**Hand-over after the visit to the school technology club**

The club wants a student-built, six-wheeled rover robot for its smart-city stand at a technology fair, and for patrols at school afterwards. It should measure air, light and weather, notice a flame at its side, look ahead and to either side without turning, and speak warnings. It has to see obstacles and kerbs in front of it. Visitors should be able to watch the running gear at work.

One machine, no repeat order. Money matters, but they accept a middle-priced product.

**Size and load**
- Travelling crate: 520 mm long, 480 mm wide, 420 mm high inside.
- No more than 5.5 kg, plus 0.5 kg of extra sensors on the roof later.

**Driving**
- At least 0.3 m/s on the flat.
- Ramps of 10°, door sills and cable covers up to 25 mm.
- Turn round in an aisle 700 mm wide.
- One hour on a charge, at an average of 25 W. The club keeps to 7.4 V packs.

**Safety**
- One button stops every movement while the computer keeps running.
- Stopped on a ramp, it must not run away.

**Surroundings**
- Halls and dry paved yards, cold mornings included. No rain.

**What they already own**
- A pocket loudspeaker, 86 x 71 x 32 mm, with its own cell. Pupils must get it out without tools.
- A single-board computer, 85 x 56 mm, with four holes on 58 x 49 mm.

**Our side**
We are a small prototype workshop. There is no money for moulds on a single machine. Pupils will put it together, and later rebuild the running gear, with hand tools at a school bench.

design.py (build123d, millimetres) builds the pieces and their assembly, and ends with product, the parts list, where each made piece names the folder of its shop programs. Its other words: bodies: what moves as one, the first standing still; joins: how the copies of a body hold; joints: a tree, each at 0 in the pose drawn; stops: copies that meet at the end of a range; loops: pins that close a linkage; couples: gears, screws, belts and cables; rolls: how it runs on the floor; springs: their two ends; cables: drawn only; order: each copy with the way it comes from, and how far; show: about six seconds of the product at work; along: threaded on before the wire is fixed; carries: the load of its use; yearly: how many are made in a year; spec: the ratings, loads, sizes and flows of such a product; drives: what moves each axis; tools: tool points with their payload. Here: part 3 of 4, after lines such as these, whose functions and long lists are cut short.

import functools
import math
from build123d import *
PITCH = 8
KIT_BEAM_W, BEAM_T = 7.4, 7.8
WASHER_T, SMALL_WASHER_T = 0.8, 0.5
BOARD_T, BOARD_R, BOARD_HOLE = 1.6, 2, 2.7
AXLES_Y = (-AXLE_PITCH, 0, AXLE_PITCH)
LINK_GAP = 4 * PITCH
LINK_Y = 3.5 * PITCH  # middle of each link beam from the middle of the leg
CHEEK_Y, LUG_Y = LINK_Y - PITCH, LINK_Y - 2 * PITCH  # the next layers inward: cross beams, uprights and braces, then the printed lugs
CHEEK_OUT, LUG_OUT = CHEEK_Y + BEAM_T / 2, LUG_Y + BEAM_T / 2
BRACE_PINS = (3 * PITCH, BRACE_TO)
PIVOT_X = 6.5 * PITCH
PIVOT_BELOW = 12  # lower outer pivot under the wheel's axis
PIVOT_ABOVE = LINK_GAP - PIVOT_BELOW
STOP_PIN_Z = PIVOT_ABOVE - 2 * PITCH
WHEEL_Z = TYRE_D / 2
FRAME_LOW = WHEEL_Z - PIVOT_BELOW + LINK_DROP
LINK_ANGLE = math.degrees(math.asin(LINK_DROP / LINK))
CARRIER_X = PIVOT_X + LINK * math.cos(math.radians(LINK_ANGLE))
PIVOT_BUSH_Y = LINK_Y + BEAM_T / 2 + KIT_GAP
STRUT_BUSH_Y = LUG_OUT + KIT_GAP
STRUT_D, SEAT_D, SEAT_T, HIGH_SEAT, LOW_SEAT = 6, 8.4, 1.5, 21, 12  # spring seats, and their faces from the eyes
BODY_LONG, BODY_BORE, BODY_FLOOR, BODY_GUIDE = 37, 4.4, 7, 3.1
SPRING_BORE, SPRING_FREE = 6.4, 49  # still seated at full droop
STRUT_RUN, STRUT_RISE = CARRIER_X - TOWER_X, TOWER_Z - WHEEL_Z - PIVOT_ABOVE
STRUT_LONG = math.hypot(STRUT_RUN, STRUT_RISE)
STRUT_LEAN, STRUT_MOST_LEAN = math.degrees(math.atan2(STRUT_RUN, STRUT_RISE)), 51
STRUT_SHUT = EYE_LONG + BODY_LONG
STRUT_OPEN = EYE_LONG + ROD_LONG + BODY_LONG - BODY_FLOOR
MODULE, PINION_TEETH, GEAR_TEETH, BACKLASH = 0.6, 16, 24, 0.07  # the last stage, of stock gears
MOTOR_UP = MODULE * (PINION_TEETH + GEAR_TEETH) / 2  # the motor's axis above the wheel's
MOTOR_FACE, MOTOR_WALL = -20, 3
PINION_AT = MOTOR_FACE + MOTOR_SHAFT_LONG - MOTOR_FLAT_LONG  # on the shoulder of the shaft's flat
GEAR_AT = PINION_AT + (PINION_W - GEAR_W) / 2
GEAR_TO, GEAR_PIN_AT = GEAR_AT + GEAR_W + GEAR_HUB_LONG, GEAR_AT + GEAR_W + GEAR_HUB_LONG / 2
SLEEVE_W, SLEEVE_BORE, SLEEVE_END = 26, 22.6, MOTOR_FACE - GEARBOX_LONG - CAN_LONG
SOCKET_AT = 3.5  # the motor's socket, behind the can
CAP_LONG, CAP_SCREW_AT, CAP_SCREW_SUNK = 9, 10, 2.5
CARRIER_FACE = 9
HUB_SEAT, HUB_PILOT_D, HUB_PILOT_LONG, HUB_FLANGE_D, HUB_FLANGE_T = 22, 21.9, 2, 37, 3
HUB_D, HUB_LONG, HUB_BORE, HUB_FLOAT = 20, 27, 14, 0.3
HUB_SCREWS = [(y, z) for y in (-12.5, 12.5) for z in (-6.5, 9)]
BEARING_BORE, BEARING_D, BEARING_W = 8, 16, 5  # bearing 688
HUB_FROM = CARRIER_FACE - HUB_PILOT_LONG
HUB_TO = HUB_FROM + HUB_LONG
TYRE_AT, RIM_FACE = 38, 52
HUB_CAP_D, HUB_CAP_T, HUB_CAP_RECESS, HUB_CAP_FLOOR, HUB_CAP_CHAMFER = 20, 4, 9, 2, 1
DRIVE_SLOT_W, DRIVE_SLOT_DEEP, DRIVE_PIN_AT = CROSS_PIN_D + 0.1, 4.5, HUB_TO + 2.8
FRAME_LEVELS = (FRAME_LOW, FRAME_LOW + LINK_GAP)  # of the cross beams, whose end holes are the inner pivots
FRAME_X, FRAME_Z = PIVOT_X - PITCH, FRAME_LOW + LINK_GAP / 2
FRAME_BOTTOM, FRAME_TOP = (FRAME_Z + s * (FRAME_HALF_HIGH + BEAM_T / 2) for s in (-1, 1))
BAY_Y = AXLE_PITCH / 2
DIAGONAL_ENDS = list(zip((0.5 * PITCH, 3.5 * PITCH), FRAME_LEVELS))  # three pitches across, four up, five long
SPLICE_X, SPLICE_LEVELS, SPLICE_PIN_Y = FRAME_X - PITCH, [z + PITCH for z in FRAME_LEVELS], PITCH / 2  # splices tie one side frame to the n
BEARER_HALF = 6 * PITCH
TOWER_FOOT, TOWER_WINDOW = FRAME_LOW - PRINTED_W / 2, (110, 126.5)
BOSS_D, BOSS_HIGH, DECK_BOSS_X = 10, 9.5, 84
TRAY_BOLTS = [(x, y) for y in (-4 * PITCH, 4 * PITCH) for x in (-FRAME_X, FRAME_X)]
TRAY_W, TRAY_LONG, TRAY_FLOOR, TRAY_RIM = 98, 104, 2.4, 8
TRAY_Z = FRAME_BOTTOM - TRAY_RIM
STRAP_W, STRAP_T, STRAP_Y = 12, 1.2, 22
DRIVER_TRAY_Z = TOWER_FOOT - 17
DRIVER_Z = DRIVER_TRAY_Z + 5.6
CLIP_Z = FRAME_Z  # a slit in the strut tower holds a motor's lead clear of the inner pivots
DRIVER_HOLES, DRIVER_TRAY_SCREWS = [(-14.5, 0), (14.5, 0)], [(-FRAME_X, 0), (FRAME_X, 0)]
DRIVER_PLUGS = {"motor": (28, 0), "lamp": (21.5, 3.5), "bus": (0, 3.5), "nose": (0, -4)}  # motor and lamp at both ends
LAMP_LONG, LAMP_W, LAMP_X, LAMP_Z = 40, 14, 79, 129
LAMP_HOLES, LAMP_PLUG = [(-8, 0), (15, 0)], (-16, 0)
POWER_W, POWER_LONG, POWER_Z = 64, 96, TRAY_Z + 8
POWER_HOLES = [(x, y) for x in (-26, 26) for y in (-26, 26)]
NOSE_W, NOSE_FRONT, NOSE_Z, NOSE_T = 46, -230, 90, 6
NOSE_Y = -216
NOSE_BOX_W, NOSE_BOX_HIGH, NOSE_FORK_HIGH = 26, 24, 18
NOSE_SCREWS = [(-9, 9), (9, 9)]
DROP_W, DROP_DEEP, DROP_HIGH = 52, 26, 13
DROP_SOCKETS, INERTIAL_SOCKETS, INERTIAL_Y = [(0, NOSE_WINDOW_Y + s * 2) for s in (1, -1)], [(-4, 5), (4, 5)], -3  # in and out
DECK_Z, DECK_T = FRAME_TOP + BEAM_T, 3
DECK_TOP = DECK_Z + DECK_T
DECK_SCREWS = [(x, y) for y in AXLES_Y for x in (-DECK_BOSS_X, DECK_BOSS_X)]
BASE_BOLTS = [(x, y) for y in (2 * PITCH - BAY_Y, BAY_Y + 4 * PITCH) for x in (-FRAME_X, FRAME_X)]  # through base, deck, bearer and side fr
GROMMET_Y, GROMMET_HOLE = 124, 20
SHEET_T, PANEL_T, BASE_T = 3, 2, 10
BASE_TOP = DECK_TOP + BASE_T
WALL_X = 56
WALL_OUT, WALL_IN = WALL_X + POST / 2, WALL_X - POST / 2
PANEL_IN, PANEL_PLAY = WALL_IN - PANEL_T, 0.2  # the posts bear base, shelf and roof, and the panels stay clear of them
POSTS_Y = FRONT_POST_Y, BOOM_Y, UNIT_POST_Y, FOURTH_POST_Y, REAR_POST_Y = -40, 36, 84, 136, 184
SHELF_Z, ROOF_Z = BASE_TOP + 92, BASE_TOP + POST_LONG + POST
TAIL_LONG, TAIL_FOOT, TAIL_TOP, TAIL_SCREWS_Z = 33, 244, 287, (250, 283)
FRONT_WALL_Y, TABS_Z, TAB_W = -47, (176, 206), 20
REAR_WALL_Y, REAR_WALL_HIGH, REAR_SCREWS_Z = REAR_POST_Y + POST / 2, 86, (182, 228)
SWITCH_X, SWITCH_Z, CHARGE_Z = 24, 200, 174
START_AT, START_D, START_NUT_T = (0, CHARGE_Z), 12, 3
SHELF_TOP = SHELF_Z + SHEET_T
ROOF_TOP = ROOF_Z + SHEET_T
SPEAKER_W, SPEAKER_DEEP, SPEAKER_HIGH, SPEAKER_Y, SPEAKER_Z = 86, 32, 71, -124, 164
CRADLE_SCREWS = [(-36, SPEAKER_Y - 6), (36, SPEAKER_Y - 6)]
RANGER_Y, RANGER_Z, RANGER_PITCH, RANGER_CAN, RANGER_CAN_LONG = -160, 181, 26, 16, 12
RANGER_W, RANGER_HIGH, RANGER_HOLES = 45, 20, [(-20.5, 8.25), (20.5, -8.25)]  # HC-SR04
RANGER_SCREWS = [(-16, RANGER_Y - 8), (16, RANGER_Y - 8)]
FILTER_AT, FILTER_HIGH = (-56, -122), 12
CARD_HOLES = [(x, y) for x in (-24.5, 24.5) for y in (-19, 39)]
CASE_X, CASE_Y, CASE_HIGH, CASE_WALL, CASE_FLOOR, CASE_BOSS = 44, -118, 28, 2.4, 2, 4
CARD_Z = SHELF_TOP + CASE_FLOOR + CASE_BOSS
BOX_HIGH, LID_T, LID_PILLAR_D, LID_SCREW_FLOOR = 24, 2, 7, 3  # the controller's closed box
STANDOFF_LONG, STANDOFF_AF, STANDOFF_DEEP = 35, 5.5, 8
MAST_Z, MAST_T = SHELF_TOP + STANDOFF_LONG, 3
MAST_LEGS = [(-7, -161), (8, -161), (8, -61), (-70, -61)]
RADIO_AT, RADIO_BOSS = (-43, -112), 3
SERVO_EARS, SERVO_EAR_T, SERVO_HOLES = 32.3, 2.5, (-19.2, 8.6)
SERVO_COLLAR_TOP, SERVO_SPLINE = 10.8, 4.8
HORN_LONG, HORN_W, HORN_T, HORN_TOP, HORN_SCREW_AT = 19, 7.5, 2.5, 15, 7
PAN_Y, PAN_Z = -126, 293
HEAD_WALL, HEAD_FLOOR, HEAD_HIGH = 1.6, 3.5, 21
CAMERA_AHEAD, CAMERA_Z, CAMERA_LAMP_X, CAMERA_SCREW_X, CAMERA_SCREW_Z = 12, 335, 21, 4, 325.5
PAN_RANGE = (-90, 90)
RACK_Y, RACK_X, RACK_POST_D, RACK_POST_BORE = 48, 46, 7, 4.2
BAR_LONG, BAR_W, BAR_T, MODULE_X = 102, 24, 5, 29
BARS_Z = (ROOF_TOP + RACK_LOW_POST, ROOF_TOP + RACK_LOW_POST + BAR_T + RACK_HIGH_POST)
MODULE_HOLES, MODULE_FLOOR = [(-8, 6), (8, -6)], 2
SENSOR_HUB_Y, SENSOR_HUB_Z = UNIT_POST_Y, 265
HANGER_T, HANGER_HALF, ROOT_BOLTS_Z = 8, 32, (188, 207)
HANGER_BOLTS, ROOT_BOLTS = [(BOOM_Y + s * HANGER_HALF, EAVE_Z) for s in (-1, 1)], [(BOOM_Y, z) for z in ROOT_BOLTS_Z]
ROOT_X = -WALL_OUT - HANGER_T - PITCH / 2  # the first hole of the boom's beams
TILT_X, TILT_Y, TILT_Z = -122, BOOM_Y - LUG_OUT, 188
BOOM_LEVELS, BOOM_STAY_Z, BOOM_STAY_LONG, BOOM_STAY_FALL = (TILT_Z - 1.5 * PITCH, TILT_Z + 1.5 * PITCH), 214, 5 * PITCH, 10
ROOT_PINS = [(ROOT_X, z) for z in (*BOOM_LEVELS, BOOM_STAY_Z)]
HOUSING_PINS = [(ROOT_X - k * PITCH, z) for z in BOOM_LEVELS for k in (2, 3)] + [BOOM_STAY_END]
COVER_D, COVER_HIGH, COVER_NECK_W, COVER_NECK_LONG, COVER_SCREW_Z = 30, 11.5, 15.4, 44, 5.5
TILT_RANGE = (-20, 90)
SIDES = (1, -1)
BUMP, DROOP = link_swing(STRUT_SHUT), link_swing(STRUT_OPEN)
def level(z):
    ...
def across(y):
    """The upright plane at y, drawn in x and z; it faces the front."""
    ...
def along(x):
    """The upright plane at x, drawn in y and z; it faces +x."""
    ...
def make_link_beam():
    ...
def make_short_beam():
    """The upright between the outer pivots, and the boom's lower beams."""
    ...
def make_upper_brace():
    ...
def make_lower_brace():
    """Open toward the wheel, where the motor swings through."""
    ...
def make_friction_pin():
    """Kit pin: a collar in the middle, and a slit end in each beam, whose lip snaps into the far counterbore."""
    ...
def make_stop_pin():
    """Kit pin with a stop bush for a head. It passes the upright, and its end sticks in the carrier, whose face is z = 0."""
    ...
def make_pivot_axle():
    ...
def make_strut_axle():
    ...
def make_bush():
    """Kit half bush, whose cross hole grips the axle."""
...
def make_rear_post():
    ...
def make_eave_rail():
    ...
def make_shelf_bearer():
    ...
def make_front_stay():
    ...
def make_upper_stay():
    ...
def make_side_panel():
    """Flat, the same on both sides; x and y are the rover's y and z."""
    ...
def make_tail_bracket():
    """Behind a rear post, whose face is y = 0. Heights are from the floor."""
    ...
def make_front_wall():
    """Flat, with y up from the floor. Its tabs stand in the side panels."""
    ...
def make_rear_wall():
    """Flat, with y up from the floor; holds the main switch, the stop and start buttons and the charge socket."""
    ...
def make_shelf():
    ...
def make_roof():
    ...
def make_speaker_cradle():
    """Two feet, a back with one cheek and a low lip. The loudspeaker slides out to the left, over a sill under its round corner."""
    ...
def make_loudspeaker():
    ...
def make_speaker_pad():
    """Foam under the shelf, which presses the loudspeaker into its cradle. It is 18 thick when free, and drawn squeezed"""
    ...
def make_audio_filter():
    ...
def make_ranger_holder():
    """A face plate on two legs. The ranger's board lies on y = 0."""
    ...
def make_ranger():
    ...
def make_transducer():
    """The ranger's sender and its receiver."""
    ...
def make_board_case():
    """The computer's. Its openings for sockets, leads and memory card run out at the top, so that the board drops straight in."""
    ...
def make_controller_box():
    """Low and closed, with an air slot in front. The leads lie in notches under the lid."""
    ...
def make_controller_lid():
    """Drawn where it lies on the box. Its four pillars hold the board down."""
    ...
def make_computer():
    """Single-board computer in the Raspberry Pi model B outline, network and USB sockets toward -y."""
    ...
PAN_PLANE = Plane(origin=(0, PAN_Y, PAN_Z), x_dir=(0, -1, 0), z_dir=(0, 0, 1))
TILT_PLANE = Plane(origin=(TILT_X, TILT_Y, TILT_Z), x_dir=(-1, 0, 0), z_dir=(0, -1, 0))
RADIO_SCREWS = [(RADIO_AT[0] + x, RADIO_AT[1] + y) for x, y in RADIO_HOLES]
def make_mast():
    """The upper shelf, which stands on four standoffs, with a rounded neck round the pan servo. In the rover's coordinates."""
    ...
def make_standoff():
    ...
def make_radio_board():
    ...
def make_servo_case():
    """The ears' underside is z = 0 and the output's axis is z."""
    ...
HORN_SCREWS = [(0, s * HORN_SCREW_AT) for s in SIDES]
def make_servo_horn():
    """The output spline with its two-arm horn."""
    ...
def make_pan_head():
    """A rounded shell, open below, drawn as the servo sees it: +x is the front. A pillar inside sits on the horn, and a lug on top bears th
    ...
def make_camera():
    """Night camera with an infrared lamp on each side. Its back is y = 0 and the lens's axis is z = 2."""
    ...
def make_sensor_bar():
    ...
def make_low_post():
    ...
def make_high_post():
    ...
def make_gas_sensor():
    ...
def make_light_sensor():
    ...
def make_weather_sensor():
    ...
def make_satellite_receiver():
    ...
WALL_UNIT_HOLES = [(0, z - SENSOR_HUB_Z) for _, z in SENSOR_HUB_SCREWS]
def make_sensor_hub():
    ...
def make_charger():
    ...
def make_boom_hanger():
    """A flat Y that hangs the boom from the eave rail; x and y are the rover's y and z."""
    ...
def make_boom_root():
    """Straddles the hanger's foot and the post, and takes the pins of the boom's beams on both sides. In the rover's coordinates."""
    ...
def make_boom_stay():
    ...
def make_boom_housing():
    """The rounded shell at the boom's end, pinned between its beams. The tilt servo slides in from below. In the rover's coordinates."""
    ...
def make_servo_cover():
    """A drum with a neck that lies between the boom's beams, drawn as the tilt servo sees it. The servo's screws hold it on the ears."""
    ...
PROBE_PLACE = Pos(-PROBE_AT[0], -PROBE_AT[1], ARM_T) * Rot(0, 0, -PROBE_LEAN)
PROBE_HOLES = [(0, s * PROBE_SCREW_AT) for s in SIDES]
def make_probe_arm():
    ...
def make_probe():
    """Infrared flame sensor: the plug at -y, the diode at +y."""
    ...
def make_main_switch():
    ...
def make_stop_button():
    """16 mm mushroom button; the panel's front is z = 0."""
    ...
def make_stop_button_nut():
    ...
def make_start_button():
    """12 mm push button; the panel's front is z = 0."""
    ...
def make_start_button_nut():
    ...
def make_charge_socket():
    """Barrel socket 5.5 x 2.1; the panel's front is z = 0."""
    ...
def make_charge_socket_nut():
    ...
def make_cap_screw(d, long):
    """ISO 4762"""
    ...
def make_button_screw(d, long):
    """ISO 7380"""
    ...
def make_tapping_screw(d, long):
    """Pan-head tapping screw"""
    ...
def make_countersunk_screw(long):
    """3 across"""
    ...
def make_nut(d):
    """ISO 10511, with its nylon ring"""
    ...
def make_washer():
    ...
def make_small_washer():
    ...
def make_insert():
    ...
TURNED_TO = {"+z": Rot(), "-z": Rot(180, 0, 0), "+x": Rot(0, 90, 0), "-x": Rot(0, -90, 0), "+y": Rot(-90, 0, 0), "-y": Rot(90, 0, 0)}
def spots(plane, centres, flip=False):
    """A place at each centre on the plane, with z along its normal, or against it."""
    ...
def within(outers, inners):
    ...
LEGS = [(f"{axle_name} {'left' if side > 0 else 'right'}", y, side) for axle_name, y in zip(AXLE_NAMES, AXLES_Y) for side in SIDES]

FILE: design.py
LEG_PLACES = [Pos(0, y, 0) * Rot(0, 0, 90 - 90 * side) for _, y, side in LEGS]
STATIONS = [Pos(0, y, 0) for y in AXLES_Y]
BAYS = [Pos(0, y, 0) for y in (-BAY_Y, BAY_Y)]

# Within a leg, which is drawn on the left
OUTER_PIVOTS = [(CARRIER_X, WHEEL_Z - PIVOT_BELOW), (CARRIER_X, WHEEL_Z + PIVOT_ABOVE)]
LINKS = [Pos(x, 0, z) * Rot(0, LINK_ANGLE, 0) for x, z in INNER_PIVOTS]
CARRIER = Pos(CARRIER_X, 0, WHEEL_Z)
STRUT = CARRIER * Pos(0, 0, PIVOT_ABOVE) * Rot(0, -STRUT_LEAN, 0)


def on_axis(at, centres=((0, 0),), flip=False):
    """Places on the wheel's axis, or round it, in every leg."""
    return within(LEG_PLACES, [CARRIER * spot for spot in spots(along(at), centres, flip)])


def bush_pairs(pivots, y):
    return [spot for pivot in pivots for s in SIDES for spot in spots(across(s * y), [pivot], s > 0)]


NOSE = Pos(0, NOSE_Y, NOSE_Z)
NOSE_BOX = NOSE * Pos(0, 0, NOSE_T)
CASES = [Pos(s * CASE_X, CASE_Y, SHELF_TOP) for s in SIDES]
CARDS = [Pos(s * CASE_X, CASE_Y, CARD_Z) for s in SIDES]
RADIO_Z = MAST_Z + MAST_T + RADIO_BOSS
SERVOS = [PAN_PLANE.location, TILT_PLANE.location]
HEAD, ARM = (servo * Pos(0, 0, HORN_TOP) for servo in SERVOS)
CAMERA_BACK = PAN_Y - CAMERA_AHEAD
REAR_FACE = Plane(origin=(0, REAR_WALL_Y, 0), x_dir=(-1, 0, 0), z_dir=(0, 1, 0))
SWITCHES = spots(REAR_FACE.offset(SHEET_T), [(-SWITCH_X, SWITCH_Z), (SWITCH_X, SWITCH_Z)])
CHARGE_SOCKET = REAR_FACE.offset(SHEET_T).location * Pos(-SWITCH_X, CHARGE_Z)
GAS_SENSORS = [spot for z in BARS_Z for spot in spots(level(z), [(s * MODULE_X, RACK_Y) for s in SIDES], True)]
LIGHT_SENSORS = spots(level(BARS_Z[1] + BAR_T), [(s * MODULE_X, RACK_Y) for s in SIDES])
MIDDLE_SENSORS = [Pos(0, RACK_Y, z + BAR_T) for z in BARS_Z]
SENSOR_HUB = Plane(origin=(-WALL_OUT, SENSOR_HUB_Y, SENSOR_HUB_Z), x_dir=(0, -1, 0), z_dir=(-1, 0, 0)).location
CHARGER = Pos(WALL_OUT + PANEL_IN, 0, 0) * SENSOR_HUB
START_BUTTON = REAR_FACE.offset(SHEET_T).location * Pos(*START_AT)
ON_WASHER, ON_SMALL_WASHER = [Pos(0, 0, WASHER_T)], [Pos(0, 0, SMALL_WASHER_T)]
WALLS = [Pos(s * WALL_X, 0, 0) for s in SIDES]
WALL_NUT_SEATS = [spot for s in SIDES for spot in spots(along(s * PANEL_IN), WALL_BOLTS, s > 0)]
FRAME_NUT_SEATS = within(BAYS, spots(level(FRAME_BOTTOM + BEAM_T), TRAY_BOLTS)) + spots(level(FRAME_TOP - BEAM_T), BASE_BOLTS, True)

# A cheek is the two cross beams in front of an axle, with their diagonal; the one behind it is the same, turned round
CHEEKS = within(STATIONS, [Rot(), Rot(0, 0, 180)])
SIDE_FRAMES = within(BAYS, [Pos(s * FRAME_X, 0, 0) for s in SIDES])
DIAGONAL = Pos(DIAGONAL_ENDS[0][0], -LUG_Y, FRAME_LOW) * Rot(0, -math.degrees(math.atan2(LINK_GAP, DIAGONAL_ENDS[1][0] - DIAGONAL_ENDS[0][0])), 0)
BOOM_BEAMS = [Pos(ROOT_X, BOOM_Y + s * CHEEK_Y, z) * Rot(0, 180, 0) for s in (-1, 1) for z in BOOM_LEVELS]
BOOM_STAYS = [Pos(ROOT_X, BOOM_Y + s * CHEEK_Y, BOOM_STAY_Z) * Rot(0, 180 - BOOM_STAY_FALL, 0) for s in (-1, 1)]
FIRST_BOOM_BEAM = 2 * len(LEGS) + 1  # the uprights are short beams too


def beside_axle(spot):
    """The side frame or nose bracket at a place beside the cross beams; there is none behind the rear axle."""
    x, y, _ = spot.position
    return "Nose bracket-1" if y < AXLES_Y[0] else f"Side frame-{1 + 2 * (y > 0) + (x < 0)}" if y < AXLES_Y[-1] else None


def friction_pins():
    """Each pin's place, the copy that it is pushed into first."""
    inner, outer = CHEEK_Y - PITCH / 2, CHEEK_Y + PITCH / 2
    for k, link in enumerate(within(LEG_PLACES, LINKS)):
        for j, s in enumerate(SIDES):
            for spot in spots(across(s * outer), [(x, 0) for x in BRACE_PINS]):
                yield link * spot, f"{('Lower', 'Upper')[k % 2]} brace-{k // 2 + 1}", f"Link beam-{2 * k + j + 1}"
    for k, cheek in enumerate(CHEEKS):
        for j, z in enumerate(FRAME_LEVELS):
            beam = f"Cross beam-{2 * k + j + 1}"
            yield cheek * spots(across(-inner), [DIAGONAL_ENDS[j]])[0], f"Diagonal-{k + 1}", beam
            for spot in within([cheek], spots(across(-inner), [(s * SPLICE_X, z) for s in SIDES])):
                yield spot, beam, f"Strut tower-{k // 2 * 2 + 1 + (spot.position.X < 0)}"
            for spot in filter(beside_axle, within([cheek], spots(across(-outer), [(s * FRAME_X, z) for s in SIDES]))):
                yield spot, beam, beside_axle(spot)
    for k, leg in enumerate(LEG_PLACES):
        for j, z in enumerate(SPLICE_LEVELS):
            middle, *ends = within([leg], spots(along(SPLICE_X + PITCH / 2), [(y, z) for y in (SPLICE_PIN_Y, -LINK_Y, LINK_Y)]))
            yield middle, f"Splice-{2 * k + j + 1}", f"Strut tower-{k + 1}"
            for spot in filter(beside_axle, ends):
                yield spot, f"Splice-{2 * k + j + 1}", beside_axle(spot)
    for k, frame in enumerate(SIDE_FRAMES):
        for spot in spots(level(FRAME_TOP), [(0, s * BEARER_HALF) for s in SIDES]):
            yield frame * spot, f"Side frame-{k + 1}", f"Deck bearer-{k + 1}"


def boom_pins():
    """The same for the boom, whose pins are grey."""
    for j, s in enumerate((-1, 1)):
        held, face = [*[f"Short beam-{FIRST_BOOM_BEAM + 2 * j + k}" for k in (0, 1)], f"Boom stay-{j + 1}"], across(BOOM_Y + s * (CHEEK_Y - PITCH / 2))
        for k, spot in enumerate(spots(face, HOUSING_PINS)):
            yield spot, "Boom housing-1", held[k // 2]
        for beam, spot in zip(held, spots(face, ROOT_PINS)):
            yield spot, "Boom root-1", beam


PINS = {"Friction pin": list(friction_pins()), "Boom pin": list(boom_pins())}

if __name__ == "__main__":
    def copies(places, piece):
        return [place * piece for place in places]

    tapping_22, tapping_29 = make_tapping_screw(2.2, 6.5), make_tapping_screw(2.9, 9.5)
    assembly = Compound(children=[
        *copies(within(CHEEKS, [Pos(-PIVOT_X, -CHEEK_Y, z) for z in FRAME_LEVELS]), make_cross_beam()),  # Cross beam
        *copies(within(CHEEKS, [DIAGONAL]), make_diagonal()),  # Diagonal
        *copies(LEG_PLACES, make_strut_tower()),  # Strut tower
        *copies(within(SIDE_FRAMES, [Pos(0, 0, FRAME_Z)]), make_side_frame()),  # Side frame
        *copies(within(SIDE_FRAMES, [Pos(0, -BEARER_HALF, FRAME_TOP + BEAM_T / 2) * Rot(0, 0, 90) * Rot(90, 0, 0)]), make_deck_bearer()),  # Deck bearer
        *copies(within(LEG_PLACES, [Pos(SPLICE_X, -LINK_Y, z) * Rot(0, 0, 90) for z in SPLICE_LEVELS]), make_splice()),  # Splice
        *copies([place for place, _, _ in PINS["Friction pin"]], make_friction_pin()),  # Friction pin
        *copies(within(LEG_PLACES, [Pos(DECK_BOSS_X, 0, DECK_Z)]), make_insert()),  # Insert
        *copies(within(STATIONS, [Pos(0, 0, DRIVER_Z)]), make_driver_board()),  # Driver board
        *copies(within(STATIONS, [Pos(0, 0, DRIVER_TRAY_Z)]), make_driver_tray()),  # Driver tray
        *copies(within(STATIONS, spots(level(DRIVER_Z + BOARD_T), DRIVER_HOLES)), tapping_22),  # Driver screw
        *copies(within(STATIONS, spots(level(DRIVER_TRAY_Z), DRIVER_TRAY_SCREWS, True)), make_tapping_screw(2.9, 25)),  # Driver tray screw
        *copies(within(LEG_PLACES, spots(level(LAMP_Z), [(LAMP_X, 0)], True)), make_lamp_board()),  # Lamp board

        *copies(within(LEG_PLACES, spots(level(LAMP_Z - BOARD_T), LAMP_SCREWS, True)), tapping_22),  # Lamp screw
        BAYS[0] * Pos(0, 0, TRAY_Z) * make_battery_tray(),  # Battery tray-1
        BAYS[0] * Pos(0, 0, TRAY_Z + TRAY_FLOOR) * make_battery(),  # Battery-1
        *copies(within(BAYS[:1], [Pos(0, s * STRAP_Y, TRAY_Z) for s in SIDES]), make_battery_strap()),  # Battery strap
        BAYS[1] * Pos(0, 0, TRAY_Z) * make_board_tray(),  # Board tray-1
        BAYS[1] * Pos(0, 0, POWER_Z) * make_power_board(),  # Power board-1
        *copies(within(BAYS[1:], spots(level(POWER_Z + BOARD_T), POWER_HOLES)), tapping_22),  # Power board screw
        *copies(within(BAYS, spots(level(TRAY_Z), TRAY_BOLTS, True)), make_button_screw(4, 25)),  # Tray bolt
        *copies(FRAME_NUT_SEATS, make_washer()),  # Frame washer
        *copies(within(FRAME_NUT_SEATS, ON_WASHER), make_nut(4)),  # Frame nut
        make_nose_bracket(),  # Nose bracket-1
        NOSE_BOX * make_nose_housing(),  # Nose housing-1
        NOSE_BOX * Pos(0, INERTIAL_Y, 0) * make_inertial_unit(),  # Inertial unit-1
        NOSE_BOX * Pos(0, 3, NOSE_BOX_HIGH) * make_obstacle_sensor(),  # Obstacle sensor-1
        NOSE_BOX * spots(across(3 - MODULE_FLOOR), [(0, NOSE_BOX_HIGH + 4)])[0] * tapping_22,  # Obstacle sensor screw-1
        NOSE * make_drop_sensor(),  # Drop sensor-1
        *copies(within([NOSE], spots(level(-DROP_HIGH), NOSE_SCREWS, True)), make_tapping_screw(2.9, 25)),  # Nose screw

        *copies(within(LEG_PLACES, within(LINKS, [Pos(0, s * LINK_Y, 0) for s in SIDES])), make_link_beam()),  # Link beam
        *copies(within(LEG_PLACES, LINKS[:1]), make_lower_brace()),  # Lower brace
        *copies(within(LEG_PLACES, LINKS[1:]), make_upper_brace()),  # Upper brace
        *copies(within(LEG_PLACES, [CARRIER * Pos(0, s * CHEEK_Y, -PIVOT_BELOW) * Rot(0, -90, 0) for s in SIDES]) + BOOM_BEAMS, make_short_beam()),  # Short beam
        *copies(within(LEG_PLACES, spots(Plane.XZ, INNER_PIVOTS + OUTER_PIVOTS)), make_pivot_axle()),  # Pivot axle
        *copies(within(LEG_PLACES, spots(Plane.XZ, [STRUT_TOP])), make_strut_axle()),  # Strut axle
        *copies(within(LEG_PLACES, bush_pairs(INNER_PIVOTS + OUTER_PIVOTS, PIVOT_BUSH_Y) + bush_pairs([STRUT_TOP], STRUT_BUSH_Y)), make_bush()),  # Bush
        *copies(within(LEG_PLACES[:2], [STRUT]), make_strut_plunger()),  # Front strut plunger
        *copies(within(LEG_PLACES[:2], [STRUT * Pos(0, 0, LOW_SEAT)]), make_front_spring()),  # Front strut spring
        *copies(within(LEG_PLACES[:2], [STRUT * Pos(0, 0, STRUT_LONG) * TURNED_TO["-z"]]), make_strut_body()),  # Front strut body
        *copies(within(LEG_PLACES[2:], [STRUT]), make_strut_plunger()),  # Strut plunger
        *copies(within(LEG_PLACES[2:], [STRUT * Pos(0, 0, LOW_SEAT)]), make_strut_spring()),  # Strut spring
        *copies(within(LEG_PLACES[2:], [STRUT * Pos(0, 0, STRUT_LONG) * TURNED_TO["-z"]]), make_strut_body()),  # Strut body
        *copies(within(LEG_PLACES, [CARRIER]), make_carrier()),  # Carrier
        *copies(within(LEG_PLACES, within([CARRIER], bush_pairs([(0, STOP_PIN_Z)], LUG_OUT))), make_stop_pin()),  # Stop pin
        *copies(on_axis(MOTOR_FACE, [(0, MOTOR_UP)]), make_gear_motor()),  # Gear motor
        *copies(on_axis(MOTOR_FACE, [(0, MOTOR_UP)]), make_gear_motor_shaft()),  # Gear motor shaft
        *copies(on_axis(PINION_AT, [(0, MOTOR_UP)]), make_pinion()),  # Pinion
        *copies(on_axis(MOTOR_FACE + MOTOR_WALL, round_motor(MOTOR_SCREWS)), make_cap_screw(2.5, 6)),  # Motor screw with thread lock
        *copies(within(LEG_PLACES, [CARRIER * Pos(SLEEVE_END, 0, MOTOR_UP)]), make_motor_cap()),  # Motor cap
        *copies(on_axis(SLEEVE_END - CAP_LONG + CAP_SCREW_SUNK, round_motor(CAP_SCREWS), True), make_tapping_screw(2.2, 13)),  # Motor cap screw
        *copies(on_axis(HUB_FROM), make_hub()),  # Hub
        *copies(on_axis(CARRIER_FACE + HUB_FLANGE_T, HUB_SCREWS), make_tapping_screw(2.9, 13)),  # Hub screw
        *copies(on_axis(HUB_FROM) + on_axis(HUB_TO - BEARING_W), make_bearing_outer_ring()),  # Bearing outer ring
        *copies(on_axis(HUB_FROM) + on_axis(HUB_TO - BEARING_W), make_bearing_inner_ring()),  # Bearing inner ring
        *copies(on_axis(HUB_FROM + BEARING_W), make_bearing_spacer()),  # Bearing spacer
        *copies(on_axis(HUB_FROM), make_wheel_axle()),  # Wheel axle
        *copies(on_axis(GEAR_AT), make_wheel_gear()),  # Wheel gear
        *copies(on_axis(GEAR_PIN_AT) + on_axis(DRIVE_PIN_AT), make_cross_pin()),  # Cross pin
        *copies(on_axis(TYRE_AT), make_rim()),  # Rim
        *copies([Plane((side * (CARRIER_X + TYRE_AT), y, WHEEL_Z), (0, -1, 0), (-1, 0, 0)).location for _, y, side in LEGS], make_tyre()),  # Tyre
        *copies(on_axis(RIM_FACE), make_hub_cap()),  # Hub cap
        *copies(on_axis(RIM_FACE + HUB_CAP_FLOOR), make_button_screw(4, 10)),  # Wheel screw with thread lock

        Pos(0, 0, DECK_Z) * make_front_deck(),  # Front deck-1
        Pos(0, 0, DECK_Z) * make_middle_deck(),  # Middle deck-1
        Pos(0, 0, DECK_Z) * make_rear_deck(),  # Rear deck-1
        Pos(0, GROMMET_Y, DECK_Z) * make_grommet(),  # Grommet-1
        *copies(spots(level(DECK_TOP), DECK_SCREWS) + spots(level(BASE_TOP), BASE_BOLTS), make_washer()),  # Washer
        *copies(spots(level(DECK_TOP + WASHER_T), DECK_SCREWS), make_button_screw(4, 10)),  # Deck screw
        *copies(spots(level(BASE_TOP + WASHER_T), BASE_BOLTS), make_button_screw(4, 40)),  # Base bolt

        Pos(0, 0, DECK_TOP) * make_base_plate(),  # Base plate-1
        *copies(spots(level(DECK_TOP), FOOT_SCREWS, True), make_countersunk_screw(20)),  # Foot screw
        *copies(spots(level(DECK_TOP), CRADLE_SCREWS + RANGER_SCREWS, True), make_countersunk_screw(16)),  # Holder screw
        *copies([along(x).location for x in (PANEL_IN, -WALL_IN)], make_side_panel()),  # Side panel
        *copies(within(WALLS, PLAIN_POSTS), make_post()),  # Post
        *copies(within(WALLS, [BOOM_POST]), make_boom_post()),  # Boom post
        *copies(within(WALLS, [UNIT_POST]), make_unit_post()),  # Unit post
        *copies(within(WALLS, [REAR_POST]), make_rear_post()),  # Rear post
        *copies(within(WALLS, [RAIL]), make_eave_rail()),  # Eave rail
        *copies(within(WALLS, [BEARER]), make_shelf_bearer()),  # Shelf bearer
        *copies(within(WALLS, [FRONT_STAY]), make_front_stay()),  # Front stay
        *copies(within(WALLS, [UPPER_STAY]), make_upper_stay()),  # Upper stay
        *copies([spot for s in SIDES for spot in spots(along(s * PANEL_IN), PANEL_SCREWS, s > 0)], make_tapping_screw(2.2, 9.5)),  # Panel screw
        *copies(spots(along(WALL_OUT), WALL_BOLTS), make_button_screw(3, 16)),  # Wall bolt
        *copies(WALL_NUT_SEATS, make_small_washer()),  # Wall washer
        *copies(within(WALL_NUT_SEATS, ON_SMALL_WASHER), make_nut(3)),  # Wall nut
        *copies(within(WALLS, [Pos(0, REAR_WALL_Y, 0)]), make_tail_bracket()),  # Tail bracket
        *copies(spots(across(REAR_WALL_Y + MODULE_FLOOR), [(s * WALL_X, z) for s in SIDES for z in TAIL_SCREWS_Z], True), make_tapping_screw(2.2, 9.5)),  # Tail screw
        across(FRONT_WALL_Y + SHEET_T / 2).location * make_front_wall(),  # Front wall-1
        REAR_FACE.location * make_rear_wall(),  # Rear wall-1
        *copies(spots(REAR_FACE.offset(SHEET_T), REAR_SCREWS), tapping_29),  # Rear wall screw
        SWITCHES[0] * make_main_switch(),  # Main switch-1
        SWITCHES[1] * make_stop_button(),  # Stop button-1
        SWITCHES[1] * Pos(0, 0, -SHEET_T - 4) * make_stop_button_nut(),  # Stop button nut-1
        START_BUTTON * make_start_button(),  # Start button-1
        START_BUTTON * Pos(0, 0, -SHEET_T - START_NUT_T) * make_start_button_nut(),  # Start button nut-1
        CHARGER * make_charger(),  # Charger-1
        *copies(within([CHARGER], spots(level(MODULE_FLOOR), WALL_UNIT_HOLES)), make_tapping_screw(2.2, 9.5)),  # Charger screw
        CHARGE_SOCKET * make_charge_socket(),  # Charge socket-1
        CHARGE_SOCKET * Pos(0, 0, -SHEET_T - 2) * make_charge_socket_nut(),  # Charge socket nut-1
        Pos(0, SPEAKER_Y, BASE_TOP) * make_speaker_cradle(),  # Speaker cradle-1
        Pos(0, SPEAKER_Y, SPEAKER_Z) * make_loudspeaker(),  # Loudspeaker-1
        Pos(0, SPEAKER_Y + 3, SHELF_Z) * TURNED_TO["-z"] * make_speaker_pad(),  # Speaker pad-1
        Pos(*FILTER_AT, BASE_TOP) * make_audio_filter(),  # Audio filter-1
        Pos(0, RANGER_Y, BASE_TOP) * make_ranger_holder(),  # Ranger holder-1
        Pos(0, RANGER_Y, RANGER_Z) * make_ranger(),  # Ultrasonic ranger-1
        *copies(spots(across(RANGER_Y), [(s * RANGER_PITCH / 2, RANGER_Z) for s in SIDES]), make_transducer()),  # Transducer
        *copies(spots(across(RANGER_Y + BOARD_T), [(x, RANGER_Z + z) for x, z in RANGER_HOLES], True), make_tapping_screw(1.7, 6)),  # Ranger screw
        Pos(0, 0, SHELF_Z) * make_shelf(),  # Shelf-1
        CASES[0] * make_controller_box(),  # Controller box-1
        CASES[0] * make_controller_lid(),  # Controller lid-1
        CASES[1] * make_board_case(),  # Board case-1
        *copies(spots(level(SHELF_TOP + CASE_FLOOR), CASE_SCREWS), make_tapping_screw(2.9, 13)),  # Case screw
        CARDS[0] * make_controller_board(),  # Controller board-1
        CARDS[1] * make_computer(),  # Computer-1
        *copies(within(CARDS[:1], spots(level(BOARD_T + LID_SCREW_FLOOR), CARD_HOLES)), make_tapping_screw(2.2, 9.5)),  # Lid screw
        *copies(within(CARDS[1:], spots(level(BOARD_T), CARD_HOLES)), tapping_22),  # Card screw
        make_mast(),  # Mast-1
        *copies(spots(level(SHELF_TOP), MAST_LEGS), make_standoff()),  # Standoff
        *copies(spots(level(SHELF_Z), MAST_LEGS, True) + spots(level(MAST_Z + MAST_T), MAST_LEGS), make_button_screw(3, 8)),  # Mast screw
        Pos(*RADIO_AT, RADIO_Z) * make_radio_board(),  # Radio board-1
        *copies(spots(level(RADIO_Z + BOARD_T), RADIO_SCREWS), tapping_22),  # Radio screw
        *copies(SERVOS, make_servo_case()),  # Servo
        *copies(SERVOS, make_servo_horn()),  # Servo horn
        *copies(within(SERVOS[:1], spots(level(SERVO_EAR_T), [(x, 0) for x in SERVO_HOLES])), make_tapping_screw(2.2, 9.5)),  # Servo screw
        *copies(within(SERVOS, spots(level(HORN_TOP + HEAD_FLOOR), HORN_SCREWS)), make_cap_screw(2, 6)),  # Horn screw
        HEAD * make_pan_head(),  # Pan head-1
        Pos(0, CAMERA_BACK, CAMERA_Z) * make_camera(),  # Camera-1
        *copies(spots(across(CAMERA_BACK - BOARD_T), [(s * CAMERA_SCREW_X, CAMERA_SCREW_Z) for s in SIDES]), tapping_22),  # Camera screw
        Pos(0, 0, ROOF_Z) * make_roof(),  # Roof-1
        *copies(spots(level(ROOF_TOP), ROOF_SCREWS), make_tapping_screw(2.9, 19)),  # Roof screw
        *copies(spots(level(ROOF_TOP), RACK_BOLTS), make_low_post()),  # Low post
        *copies(spots(level(BARS_Z[0] + BAR_T), RACK_BOLTS), make_high_post()),  # High post
        *copies([Pos(0, RACK_Y, z) for z in BARS_Z], make_sensor_bar()),  # Sensor bar
        *copies(spots(level(BARS_Z[1] + BAR_T), RACK_BOLTS), make_cap_screw(4, 75)),  # Rack bolt
        *copies(within(spots(level(ROOF_Z), RACK_BOLTS, True), [Rot(0, 0, 30)]), make_nut(4)),  # Rack nut
        *copies(GAS_SENSORS, make_gas_sensor()),  # Gas sensor
        *copies(LIGHT_SENSORS, make_light_sensor()),  # Light sensor
        MIDDLE_SENSORS[0] * make_weather_sensor(),  # Weather sensor-1
        MIDDLE_SENSORS[1] * make_satellite_receiver(),  # Satellite receiver-1
        *copies(within(GAS_SENSORS + LIGHT_SENSORS + MIDDLE_SENSORS, spots(level(MODULE_FLOOR), MODULE_HOLES)), tapping_22),  # Module screw
        SENSOR_HUB * make_sensor_hub(),  # Sensor hub-1
        *copies(spots(along(-WALL_OUT - MODULE_FLOOR), SENSOR_HUB_SCREWS, True), tapping_22),  # Sensor hub screw
        along(-WALL_OUT - HANGER_T).location * make_boom_hanger(),  # Boom hanger-1
        *copies(spots(along(-WALL_OUT - HANGER_T), HANGER_BOLTS, True), make_button_screw(3, 25)),  # Hanger bolt
        make_boom_root(),  # Boom root-1
        *copies(spots(along(ROOT_X - PITCH / 2), ROOT_BOLTS, True), make_button_screw(3, 35)),  # Root bolt
        *copies(BOOM_STAYS, make_boom_stay()),  # Boom stay
        *copies([place for place, _, _ in PINS["Boom pin"]], make_friction_pin()),  # Boom pin
        make_boom_housing(),  # Boom housing-1
        SERVOS[1] * make_servo_cover(),  # Servo cover-1
        *copies(within(SERVOS[1:], spots(level(COVER_SCREW_Z), [(x, 0) for x in SERVO_HOLES])), make_tapping_screw(2.2, 13)),  # Cover screw
        ARM * make_probe_arm(),  # Probe arm-1
        ARM * PROBE_PLACE * make_probe(),  # Flame sensor-1
        *copies(within([ARM * PROBE_PLACE], spots(level(BOARD_T), PROBE_HOLES)), tapping_22),  # Probe screw
    ])


# ---------------------------------------------------------------- the product

X, Y, Z = (1, 0, 0), (0, 1, 0), (0, 0, 1)
BACK_X, BACK_Y, BACK_Z = (-1, 0, 0), (0, -1, 0), (0, 0, -1)
WHITE, GREY, BLACK = "white plastic", "light grey plastic", "black plastic"
GEAR_MOTOR = "planetary gear motor 22 mm, 7.4 V, 64:1, 110 rpm, 0.24 N m, 0.7 A, with encoder"
SERVO = "hobby servo micro 13 g, metal gears, potentiometer, 5 V, 0.18 N m, with two-arm horn"
SOFT_STRUT, HARD_STRUT = (f"construction kit shock absorber, {kind}, 58 to 81 between eyes, coil spring {rate} N/mm, {SPRING_FREE} mm free"
                          for kind, rate in (("soft", 1.0), ("hard", 1.46)))
RANGER = "ultrasonic ranger HC-SR04, 5 V 15 mA"
STOP_BUTTON = "emergency stop button 16 mm, 30 mm head, twist release, 1 NC, 5 A"
PUSH_BUTTON = "stainless push button 12 mm, momentary, 2 A"


def named(piece, count, first=0):
    return [f"{piece}-{first + k + 1}" for k in range(count)]


def made(piece, material, finish=WHITE):
    return {piece: {"folder": piece.lower().replace(" ", "_"), "material": material, "finish": finish}}


def unit(piece, name, material, finish, grams, **more):
    return {piece: {"bought": name, "material": material, "finish": finish, "grams": grams, **more}}


def thread(d, pitch, start, end, male=False):
    return {"male": male, "d": d, "pitch": pitch, "from": list(start), "to": list(end)}


PRINTED_WHITE = ("Upper brace", "Lower brace", "Carrier", "Motor cap", "Strut tower", "Nose bracket", "Nose housing", "Tail bracket",
                 "Speaker cradle", "Mast", "Pan head", "Sensor bar", "Boom root", "Boom housing", "Servo cover", "Probe arm")
WALL_BARS = ("Boom post", "Unit post", "Rear post", "Eave rail", "Shelf bearer", "Front stay", "Upper stay")
STANDARD = {
    "ISO10511 M4": ["Frame nut", "Rack nut"], "ISO10511 M3": ["Wall nut"], "ISO7089 M4": ["Frame washer"], "ISO7089 M3": ["Wall washer"],
    "ISO7380 M4x10": ["Wheel screw with thread lock", "Deck screw"], "ISO7380 M4x25": ["Tray bolt"], "ISO7380 M4x40": ["Base bolt"], "ISO4762 M4x75": ["Rack bolt"],
    "ISO7380 M3x8": ["Mast screw"], "ISO7380 M3x16": ["Wall bolt"], "ISO7380 M3x25": ["Hanger bolt"], "ISO7380 M3x35": ["Root bolt"],
    "ISO4762 M2.5x6": ["Motor screw with thread lock"], "ISO4762 M2x6": ["Horn screw"], "TAPPING 1.7x6": ["Ranger screw"],
    "TAPPING 2.2x6.5": ["Lamp screw", "Driver screw", "Power board screw", "Obstacle sensor screw", "Card screw", "Radio screw",
                        "Camera screw", "Module screw", "Sensor hub screw", "Probe screw"],
    "TAPPING 2.2x9.5": ["Servo screw", "Panel screw", "Tail screw", "Charger screw", "Lid screw"], "TAPPING 2.2x13": ["Motor cap screw", "Cover screw"],
    "TAPPING 2.9x9.5": ["Rear wall screw"], "TAPPING 2.9x13": ["Hub screw", "Case screw"], "TAPPING 2.9x19": ["Roof screw"],
    "TAPPING 2.9x25": ["Driver tray screw", "Nose screw"], "WOOD 3x16": ["Holder screw"], "WOOD 3x20": ["Foot screw"], "INSERT M4x6": ["Insert"], "NYLON M4": ["Washer"],
    "BEARING 688": ["Bearing outer ring", "Bearing inner ring"], "SWITCH rocker": ["Main switch"], "JACK 5.5x2.1": ["Charge socket"],
}
pieces = {piece: {"bought": name, **({"finish": "zinc steel"} if name.startswith("ISO") else {})} for name, users in STANDARD.items() for piece in users}

for entry in (
    *[made(piece, "PA12") for piece in PRINTED_WHITE],
    *[made(piece, "PETG") for piece in ("Battery tray", "Board tray")],
    *[made(piece, "acrylic") for piece in ("Base plate", "Side panel", "Front wall", "Rear wall", "Shelf", "Roof")],
    *[made(piece, "ABS") for piece in ("Post", *WALL_BARS)],
    *[made(piece, "polycarbonate", "clear") for piece in ("Front deck", "Middle deck", "Rear deck")],
    *[made(piece, "acetal (POM)") for piece in ("Boom hanger", "Low post", "High post")],
    made("Wheel axle", "aluminium 7075-T6", "aluminium"),
    *[made(piece, "aluminium 6061-T6", "aluminium") for piece in ("Hub", "Bearing spacer", "Hub cap")],
    *[made(piece, "FR4", "#1f3fd0 plastic") for piece in ("Driver board", "Lamp board", "Power board")],
    made("Controller board", "FR4", BLACK),
    *[made(piece, "PA12", BLACK) for piece in ("Rim", "Controller box", "Controller lid")],
    *[made(piece, "PETG", BLACK) for piece in ("Driver tray", "Board case")],
    made("Ranger holder", "PETG", "clear"),
    *[unit(f"{strut} {part}", name, material, finish, grams) for strut, name, coil in (("Strut", SOFT_STRUT, 2.2), ("Front strut", HARD_STRUT, 2.7))
      for part, material, finish, grams in (("body", "ABS", GREY, 0.8), ("plunger", "acetal (POM)", GREY, 1.4), ("spring", "spring steel", "steel", coil))],
    *[unit(piece, f"construction kit beam, {holes} holes at 8 mm, {colour}", "ABS", f"{colour} plastic", round(0.255 * holes, 1)) for piece, holes, colour in (
        ("Link beam", 14, "white"), ("Boom stay", 6, "white"), ("Short beam", 5, "white"),
        ("Cross beam", 14, "light grey"), ("Deck bearer", 13, "light grey"), ("Splice", 8, "light grey"), ("Diagonal", 6, "light grey"))],
    unit("Side frame", "construction kit frame, 7 x 15 holes at 8 mm, light grey", "ABS", GREY, 12),
    unit("Pivot axle", "construction kit cross axle 4.8 x 72", "acetal (POM)", GREY, 1.3),
    unit("Strut axle", "construction kit cross axle 4.8 x 40", "acetal (POM)", GREY, 0.7),
    unit("Bush", "construction kit half bush 7.2 x 4, with cross hole", "ABS", "#e8cf6a plastic", 0.1),
    unit("Friction pin", "construction kit friction pin 4.8 x 16, slit ends", "acetal (POM)", BLACK, 0.2),
    unit("Boom pin", "construction kit friction pin 4.8 x 16, slit ends, light grey", "acetal (POM)", GREY, 0.2),
    unit("Stop pin", "construction kit friction pin 4.8 x 20, with stop bush", "acetal (POM)", "#1f6fd0 plastic", 0.35),
    unit("Pinion", "spur gear module 0.6, 16 teeth, 6 wide, D bore 4", "steel C45", "steel", 2.7),
    unit("Wheel gear", "spur gear module 0.6, 24 teeth, 5 wide, bore 8, hub 12 with cross hole 2", "steel C45", "steel", 7.2),
    unit("Cross pin", "slotted spring pin ISO 8752 2 x 12, heavy duty, 2.82 kN", "spring steel", "blackened steel", 0.18, flexible=True),
    unit("Standoff", "hexagon standoff M3 x 35, female-female, 5.5 across flats, nylon", "PA6", WHITE, 0.9,
         threads=[thread(3, 0.5, (0, 0, z), (0, 0, z + s * STANDOFF_DEEP)) for z, s in ((0, 1), (STANDOFF_LONG, -1))]),
    unit("Tyre", "model tractor tyre 96 x 46 for a 48 mm rim", "rubber", "black rubber", 75),
    unit("Gear motor", GEAR_MOTOR, "steel and zinc", "steel", 70, threads=[thread(2.5, 0.45, (x, y, 0), (x, y, -4)) for x, y in MOTOR_SCREWS]),
    unit("Gear motor shaft", GEAR_MOTOR, "steel C45", "steel", 2),
    unit("Servo", SERVO, "PA6-GF30", "light grey plastic", 13),
    unit("Servo horn", SERVO, "aluminium", "aluminium", 2, threads=[thread(2, 0.4, (x, y, HORN_TOP), (x, y, HORN_TOP - HORN_T)) for x, y in HORN_SCREWS]),
    unit("Battery", "lithium-ion battery pack 7.4 V 5 Ah, with protection board and thermistor", "lithium cells", "#1c2a66 plastic", 240),
    unit("Charger", "charger module for two lithium-ion cells, 9 to 24 V in, 8.4 V 1.5 A out, thermistor input, blocks reverse current", "ABS", BLACK, 12),
    unit("Battery strap", "hook-and-loop strap 12 x 200", "fabric", "black fabric", 2, flexible=True),
    unit("Grommet", "rubber grommet 23 x 15 for a 20 mm hole in a 3 mm panel", "rubber", "black rubber", 2),
    unit("Speaker pad", "self-adhesive foam pad 40 x 14 x 18", "foam", WHITE, 1),
    unit("Loudspeaker", "pocket loudspeaker 3 W with its own cell, charged from 5 V 0.5 A, 86 x 71 x 32", "ABS", "#23508f plastic", 184),
    unit("Audio filter", "audio ground-loop isolator, 3.5 mm", "ABS", BLACK, 12),
    unit("Computer", "single-board computer 85 x 56, 5 V 2.5 A, with wireless", "FR4", "#666b68 plastic", 48),
    unit("Radio board", "long-range radio board 65 x 56, 5 V 0.2 A", "FR4", BLACK, 24),
    unit("Camera", "night camera module with two infrared lamps, 3.3 V 0.5 A", "FR4", BLACK, 18),
    unit("Ultrasonic ranger", RANGER, "FR4", "#2a5aa8 plastic", 5),
    unit("Transducer", RANGER, "aluminium", "aluminium", 2, inside=BLACK),
    unit("Flame sensor", "infrared flame sensor module, 5 V 15 mA", "FR4", "#a01c22 plastic", 4),
    unit("Gas sensor", "gas sensor module, I2C with two address switches, 5 V 30 mA", "ABS", BLACK, 5),
    unit("Light sensor", "light and UV sensor module, I2C with an address switch, 5 V 2 mA", "ABS", "grey plastic", 3),
    unit("Weather sensor", "temperature, humidity and pressure module, I2C, 5 V 2 mA", "ABS", BLACK, 4),
    unit("Satellite receiver", "satellite receiver with patch aerial, I2C, 5 V 40 mA", "ABS", "grey plastic", 14),
    unit("Sensor hub", "passive hub for sensor and servo leads, 5 V", "ABS", BLACK, 8),
    unit("Inertial unit", "nine-axis inertial module, I2C, 3.3 V 5 mA", "FR4", "#1f3fd0 plastic", 2),
    unit("Obstacle sensor", "time-of-flight range module, I2C, 3.3 V 20 mA", "ABS", BLACK, 2),
    unit("Drop sensor", "five-channel downward range sensor, 20 to 150 mm, I2C, 3.3 V 40 mA", "ABS", "#2b2b2b plastic", 14),
    unit("Stop button", STOP_BUTTON, "PA6", "red plastic", 16, threads=[thread(16, 1, (0, 0, -10), (0, 0, -0.5), True)]),
    unit("Stop button nut", STOP_BUTTON, "PA6", "grey plastic", 1.5, threads=[thread(16, 1, (0, 0, 0), (0, 0, 4))]),
    unit("Start button", PUSH_BUTTON, "stainless steel 304", "stainless steel", 5.8, threads=[thread(START_D, 0.75, (0, 0, 0), (0, 0, -12), True)]),
    unit("Start button nut", PUSH_BUTTON, "brass", "steel", 1.1, threads=[thread(START_D, 0.75, (0, 0, 0), (0, 0, START_NUT_T))]),
    unit("Charge socket nut", "panel nut M8 x 1, 10 across flats", "brass", "steel", 0.6, threads=[thread(8, 1, (0, 0, 0), (0, 0, 2))]),
):
    pieces.update(entry)


def put(what, way=None, travel=40, **more):
    step = {"put": [what] if isinstance(what, str) else list(what), **more}
    return {**step, "from": list(way), "travel": travel} if way else step


def group(name, *steps):
    return {"group": name, "steps": list(steps)}


def cable(d, finish, *points, shift=(0, 0, 0)):
    """Each point is (place, direction), on the chassis, or (place, direction, body)."""
    through = [[body[0] if body else "chassis", [a + b for a, b in zip(place, shift)], list(direction)] for place, direction, *body in points]
    return {"d": d, "finish": finish, "through": through}


def ribbon(d, finishes, beside, *points):
    """Leads that run side by side along one way."""
    return [cable(d, finish, *points, shift=[(k - (len(finishes) - 1) / 2) * d * a for a in beside]) for k, finish in enumerate(finishes)]


PINNED = {f"{piece}-{k + 1}": holders for piece, pins in PINS.items() for k, (_, *holders) in enumerate(pins)}


def pins_joining(first, second):
    """The pins that are pushed into any of the first copies, to join any of the second."""
    return [pin for pin, (one, other) in PINNED.items() if one in first and other in second]


bodies = {"chassis": []}
joins = [[pin, holder, "snap"] for pin, holders in PINNED.items() for holder in holders]
joints, loops, stops, couples, springs, drives, cables, leg_steps = ([] for _ in range(8))
for n, (leg, leg_y, side) in enumerate(LEGS):
    def own(piece, each=1):
        return named(piece, each, n * each)

    def at(x, z, y=0):
        return [side * x, leg_y + side * y, z]

    def way(x, z, y=0):
        return [side * x, side * y, z]

    def in_strut(z):
        spot = (STRUT * Pos(0, 0, z)).position
        return at(spot.X, spot.Z)

    link_beams, pins, axles, bushes = own("Link beam", 4), own("Friction pin", 8), own("Pivot axle", 4) + own("Strut axle"), own("Bush", 10)
    braces = own("Lower brace") + own("Upper brace")
    outer_rings, inner_rings = ([f"Bearing {ring} ring-{n + 1 + k * len(LEGS)}" for k in (0, 1)] for ring in ("outer", "inner"))
    (carrier, motor, shaft, cap, hub, spacer, wheel_axle, pinion, gear, rim, tyre, hub_cap, wheel_screw) = (own(piece)[0] for piece in (
        "Carrier", "Gear motor", "Gear motor shaft", "Motor cap", "Hub", "Bearing spacer", "Wheel axle", "Pinion", "Wheel gear", "Rim", "Tyre", "Hub cap",
        "Wheel screw with thread lock"))
    upright_beams, stop_pins, (gear_pin, drive_pin) = own("Short beam", 2), own("Stop pin", 2), (f"Cross pin-{n + 1 + k * len(LEGS)}" for k in (0, 1))
    strut_body, rod, spring = ((named(f"Front strut {part}", 2) + named(f"Strut {part}", 4))[n] for part in ("body", "plunger", "spring"))
    lower, upper, upright, wheel, rotor, strut, plunger = (f"{leg} {part}" for part in ("lower link", "upper link", "carrier", "wheel", "motor shaft", "strut", "plunger"))
    outward, inward, near, far, lift = way(1, 0), way(-1, 0), way(0, 0, 1), way(0, 0, -1), way(0, 0, -1)
    down_link = way(math.cos(math.radians(LINK_ANGLE)), -math.sin(math.radians(LINK_ANGLE)))
    up_strut, off_strut = way(-STRUT_RUN / STRUT_LONG, STRUT_RISE / STRUT_LONG), way(STRUT_RISE / STRUT_LONG, STRUT_RUN / STRUT_LONG)

    for k, link in enumerate((lower, upper)):
        bodies[link] = [braces[k], *link_beams[2 * k:2 * k + 2], *pins[4 * k:4 * k + 4]]
    bodies[upright] = [carrier, motor, cap, hub, *own("Motor screw with thread lock", 2), *own("Motor cap screw", 2), *own("Hub screw", 4), *outer_rings]
    bodies[upright] += [*upright_beams, *stop_pins, *axles[2:4], *bushes[4:8]]
    bodies[wheel] = [wheel_axle, gear, gear_pin, drive_pin, spacer, *inner_rings, rim, tyre, hub_cap, wheel_screw]
    bodies[rotor] = [shaft, pinion]
    bodies[strut] = [strut_body]
    bodies[plunger] = [rod, spring]  # the spring sits on both halves of the strut

    joins += [[bush, axles[k // 2], "press"] for k, bush in enumerate(bushes)]
    joins += [[ring, hub, "press"] for ring in outer_rings]  # a light press; axle and spacer keep each bearing within 0.3 of its shoulder
    joins += [[pin, carrier, "press"] for pin in stop_pins + axles[2:4]] + [[axles[k], own("Strut tower")[0], "press"] for k in (0, 1, 4)]
    joins += [[gear_pin, gear, "press"], [gear_pin, wheel_axle, "press"], [drive_pin, wheel_axle, "press"], [rim, hub_cap, "press"]]
    joins += [[tyre, rim, "glue"], [pinion, shaft, "glue"]]
    joints += [
        {"name": f"{leg} lift", "type": "hinge", "on": "chassis", "moves": lower, "at": at(*INNER_PIVOTS[0]), "axis": lift, "range": [DROOP, BUMP], "lifted": True,
         "holds_by": "load"},  # nothing holds it: it floats between the rover's weight and the strut's spring
        {"name": f"{leg} upper pivot", "type": "hinge", "on": "chassis", "moves": upper, "at": at(*INNER_PIVOTS[1]), "axis": lift, "range": [DROOP, BUMP], "lifted": True},
        {"name": f"{leg} outer pivot", "type": "hinge", "on": lower, "moves": upright, "at": at(*OUTER_PIVOTS[0]), "axis": lift},
        {"name": f"{leg} strut pivot", "type": "hinge", "on": "chassis", "moves": strut, "at": at(*STRUT_TOP), "axis": lift},
        {"name": f"{leg} strut stroke", "type": "slide", "on": strut, "moves": plunger, "at": in_strut(STRUT_LONG - BODY_LONG), "axis": up_strut,
         "range": [STRUT_LONG - STRUT_OPEN, STRUT_LONG - STRUT_SHUT], "lifted": True},
        {"name": wheel, "type": "hinge", "on": upright, "moves": wheel, "at": at(CARRIER_X + HUB_FROM + HUB_LONG / 2, WHEEL_Z), "axis": X},
        {"name": rotor, "type": "hinge", "on": upright, "moves": rotor, "at": at(CARRIER_X + MOTOR_FACE, WHEEL_Z + MOTOR_UP), "axis": X},
    ]
    couples.append({"follows": rotor, "drive": wheel, "ratio": -GEAR_TEETH / PINION_TEETH, "between": [pinion, gear]})
    loops += [{"between": [link, upright], "at": at(*OUTER_PIVOTS[1]), "axis": lift} for link in (upper, plunger)]
    stops += [{"joint": f"{leg} lift", "at": end, "between": [strut_body, rod]} for end in (BUMP, DROOP)]
    springs.append({"copy": spring, "from": [strut, in_strut(STRUT_LONG - HIGH_SEAT)], "to": [plunger, in_strut(LOW_SEAT)]})
    drives.append({"joint": wheel, "by": [motor, shaft], "rated": 0.33, "peak": 0.6, "speed": 440})

    for k, link in enumerate((lower, upper)):
        leg_steps += [group(link, put(braces[k]), put(pins[4 * k:4 * k + 2], near, 12), put(pins[4 * k + 2:4 * k + 4], far, 12),
                            put(link_beams[2 * k], near, 12), put(link_beams[2 * k + 1], far, 12)),
                      put(f"@{link}", down_link, 80), put(axles[k], near, 74), put(bushes[2 * k], near, 8), put(bushes[2 * k + 1], far, 8)]
    leg_steps += [
        group(f"{leg} motor", put([motor, shaft]), put(pinion, outward, 10)),
        group(f"{leg} axle", put(wheel_axle), put(gear, inward, 14), put(gear_pin, near, 14)),
        group(upright, put(carrier), put(upright_beams[0], near, 8), put(stop_pins[0], near, 16), put(upright_beams[1], far, 8), put(stop_pins[1], far, 16),
              put(f"@{leg} motor", inward, 70), put(own("Motor screw with thread lock", 2), outward, 36),
              put(cap, inward, 16), put(own("Motor cap screw", 2), inward, 20),
              group(f"{leg} hub", put(hub), put([outer_rings[0], inner_rings[0]], inward, 10), put(spacer, outward, 26),
                    put([outer_rings[1], inner_rings[1]], outward, 10), put(f"@{leg} axle", inward, 50), put(drive_pin, near, 14)),
              put(f"@{leg} hub", outward, 30), put(own("Hub screw", 4), outward, 30)),  # the gear case gets 1 g of grease before the hub shuts it
        put(f"@{upright}", outward, 100), put(axles[2], near, 74),
        put([strut_body, rod, spring], off_strut, 60), put(axles[3], near, 74), put(axles[4], near, 42), put(bushes[4::2], near, 8), put(bushes[5::2], far, 8),
        group(wheel, put(rim), put(hub_cap, outward, 24), put(tyre, outward, 50)), put(f"@{wheel}", outward, 50), put(wheel_screw, outward, 16),
    ]

    board_top, socket_x = DRIVER_Z + BOARD_T, CARRIER_X + SLEEVE_END - SOCKET_AT
    motor_plug, lamp_plug = DRIVER_PLUGS["motor"], DRIVER_PLUGS["lamp"]
    cables += [
        *ribbon(1.6, (WHITE, GREY, WHITE), Y, (at(socket_x, WHEEL_Z + MOTOR_UP + 12), Z, upright),
                (at(socket_x + 8, FRAME_LOW - 10), way(1, 0.4), upper), (at(socket_x + 15, FRAME_LOW - 2), Z, upper),  # the bow that full droop takes up
                (at(socket_x + 6, FRAME_LOW + 7), way(-1, 0.45), upper), (at(FRAME_X + BEAM_T / 2 + 2, CLIP_Z), inward),
                (at(FRAME_X - BEAM_T / 2 - 1, CLIP_Z), inward), (at(motor_plug[0], CLIP_Z - 11), BACK_Z), (at(motor_plug[0], board_top), BACK_Z)),
        *ribbon(1, (WHITE, GREY), Y, (at(lamp_plug[0], board_top, side * lamp_plug[1]), Z), (at(lamp_plug[0] + 1, CLIP_Z - 6, side * lamp_plug[1]), way(0.2, 1)),
                (at(FRAME_X, TOWER_WINDOW[1] - 4.5), way(1, 0.7)), (at(PIVOT_X, TOWER_WINDOW[1]), way(1, 0.15)), (at(LAMP_X + LAMP_PLUG[0], LAMP_Z - BOARD_T - 1.2), outward)),
    ]

bodies["camera"] = ["Servo horn-1", "Pan head-1", "Camera-1", *named("Horn screw", 2), *named("Camera screw", 2)]
bodies["probe"] = ["Servo horn-2", "Probe arm-1", "Flame sensor-1", *named("Horn screw", 2, 2), *named("Probe screw", 2)]
joints += [
    {"name": "camera pan", "type": "hinge", "on": "chassis", "moves": "camera", "at": [0, PAN_Y, PAN_Z + SERVO_COLLAR_TOP], "axis": Z, "range": PAN_RANGE},
    {"name": "probe tilt", "type": "hinge", "on": "chassis", "moves": "probe", "at": [TILT_X, TILT_Y - SERVO_COLLAR_TOP, TILT_Z], "axis": Y, "range": TILT_RANGE},
]
drives += [{"joint": joint, "by": [f"Servo-{k}", f"Servo horn-{k}"], "rated": 0.06, "peak": 0.18, "speed": 400} for k, joint in ((1, "camera pan"), (2, "probe tilt"))]
joins += [[insert, tower, "press"] for insert, tower in zip(named("Insert", len(LEGS)), named("Strut tower", len(LEGS)))]
joins += [[strap, held, "tie"] for strap in named("Battery strap", 2) for held in ("Battery-1", "Battery tray-1")]  # closed by hook and loop
joins += [[stuck, to, "glue"] for stuck, to in (("Inertial unit-1", "Nose bracket-1"), ("Audio filter-1", "Base plate-1"), ("Speaker pad-1", "Shelf-1"))]  # adhesive tape
joins += [["Grommet-1", "Rear deck-1", "snap"], ["Main switch-1", "Rear wall-1", "snap"]]  # the switch's own spring catches are not drawn
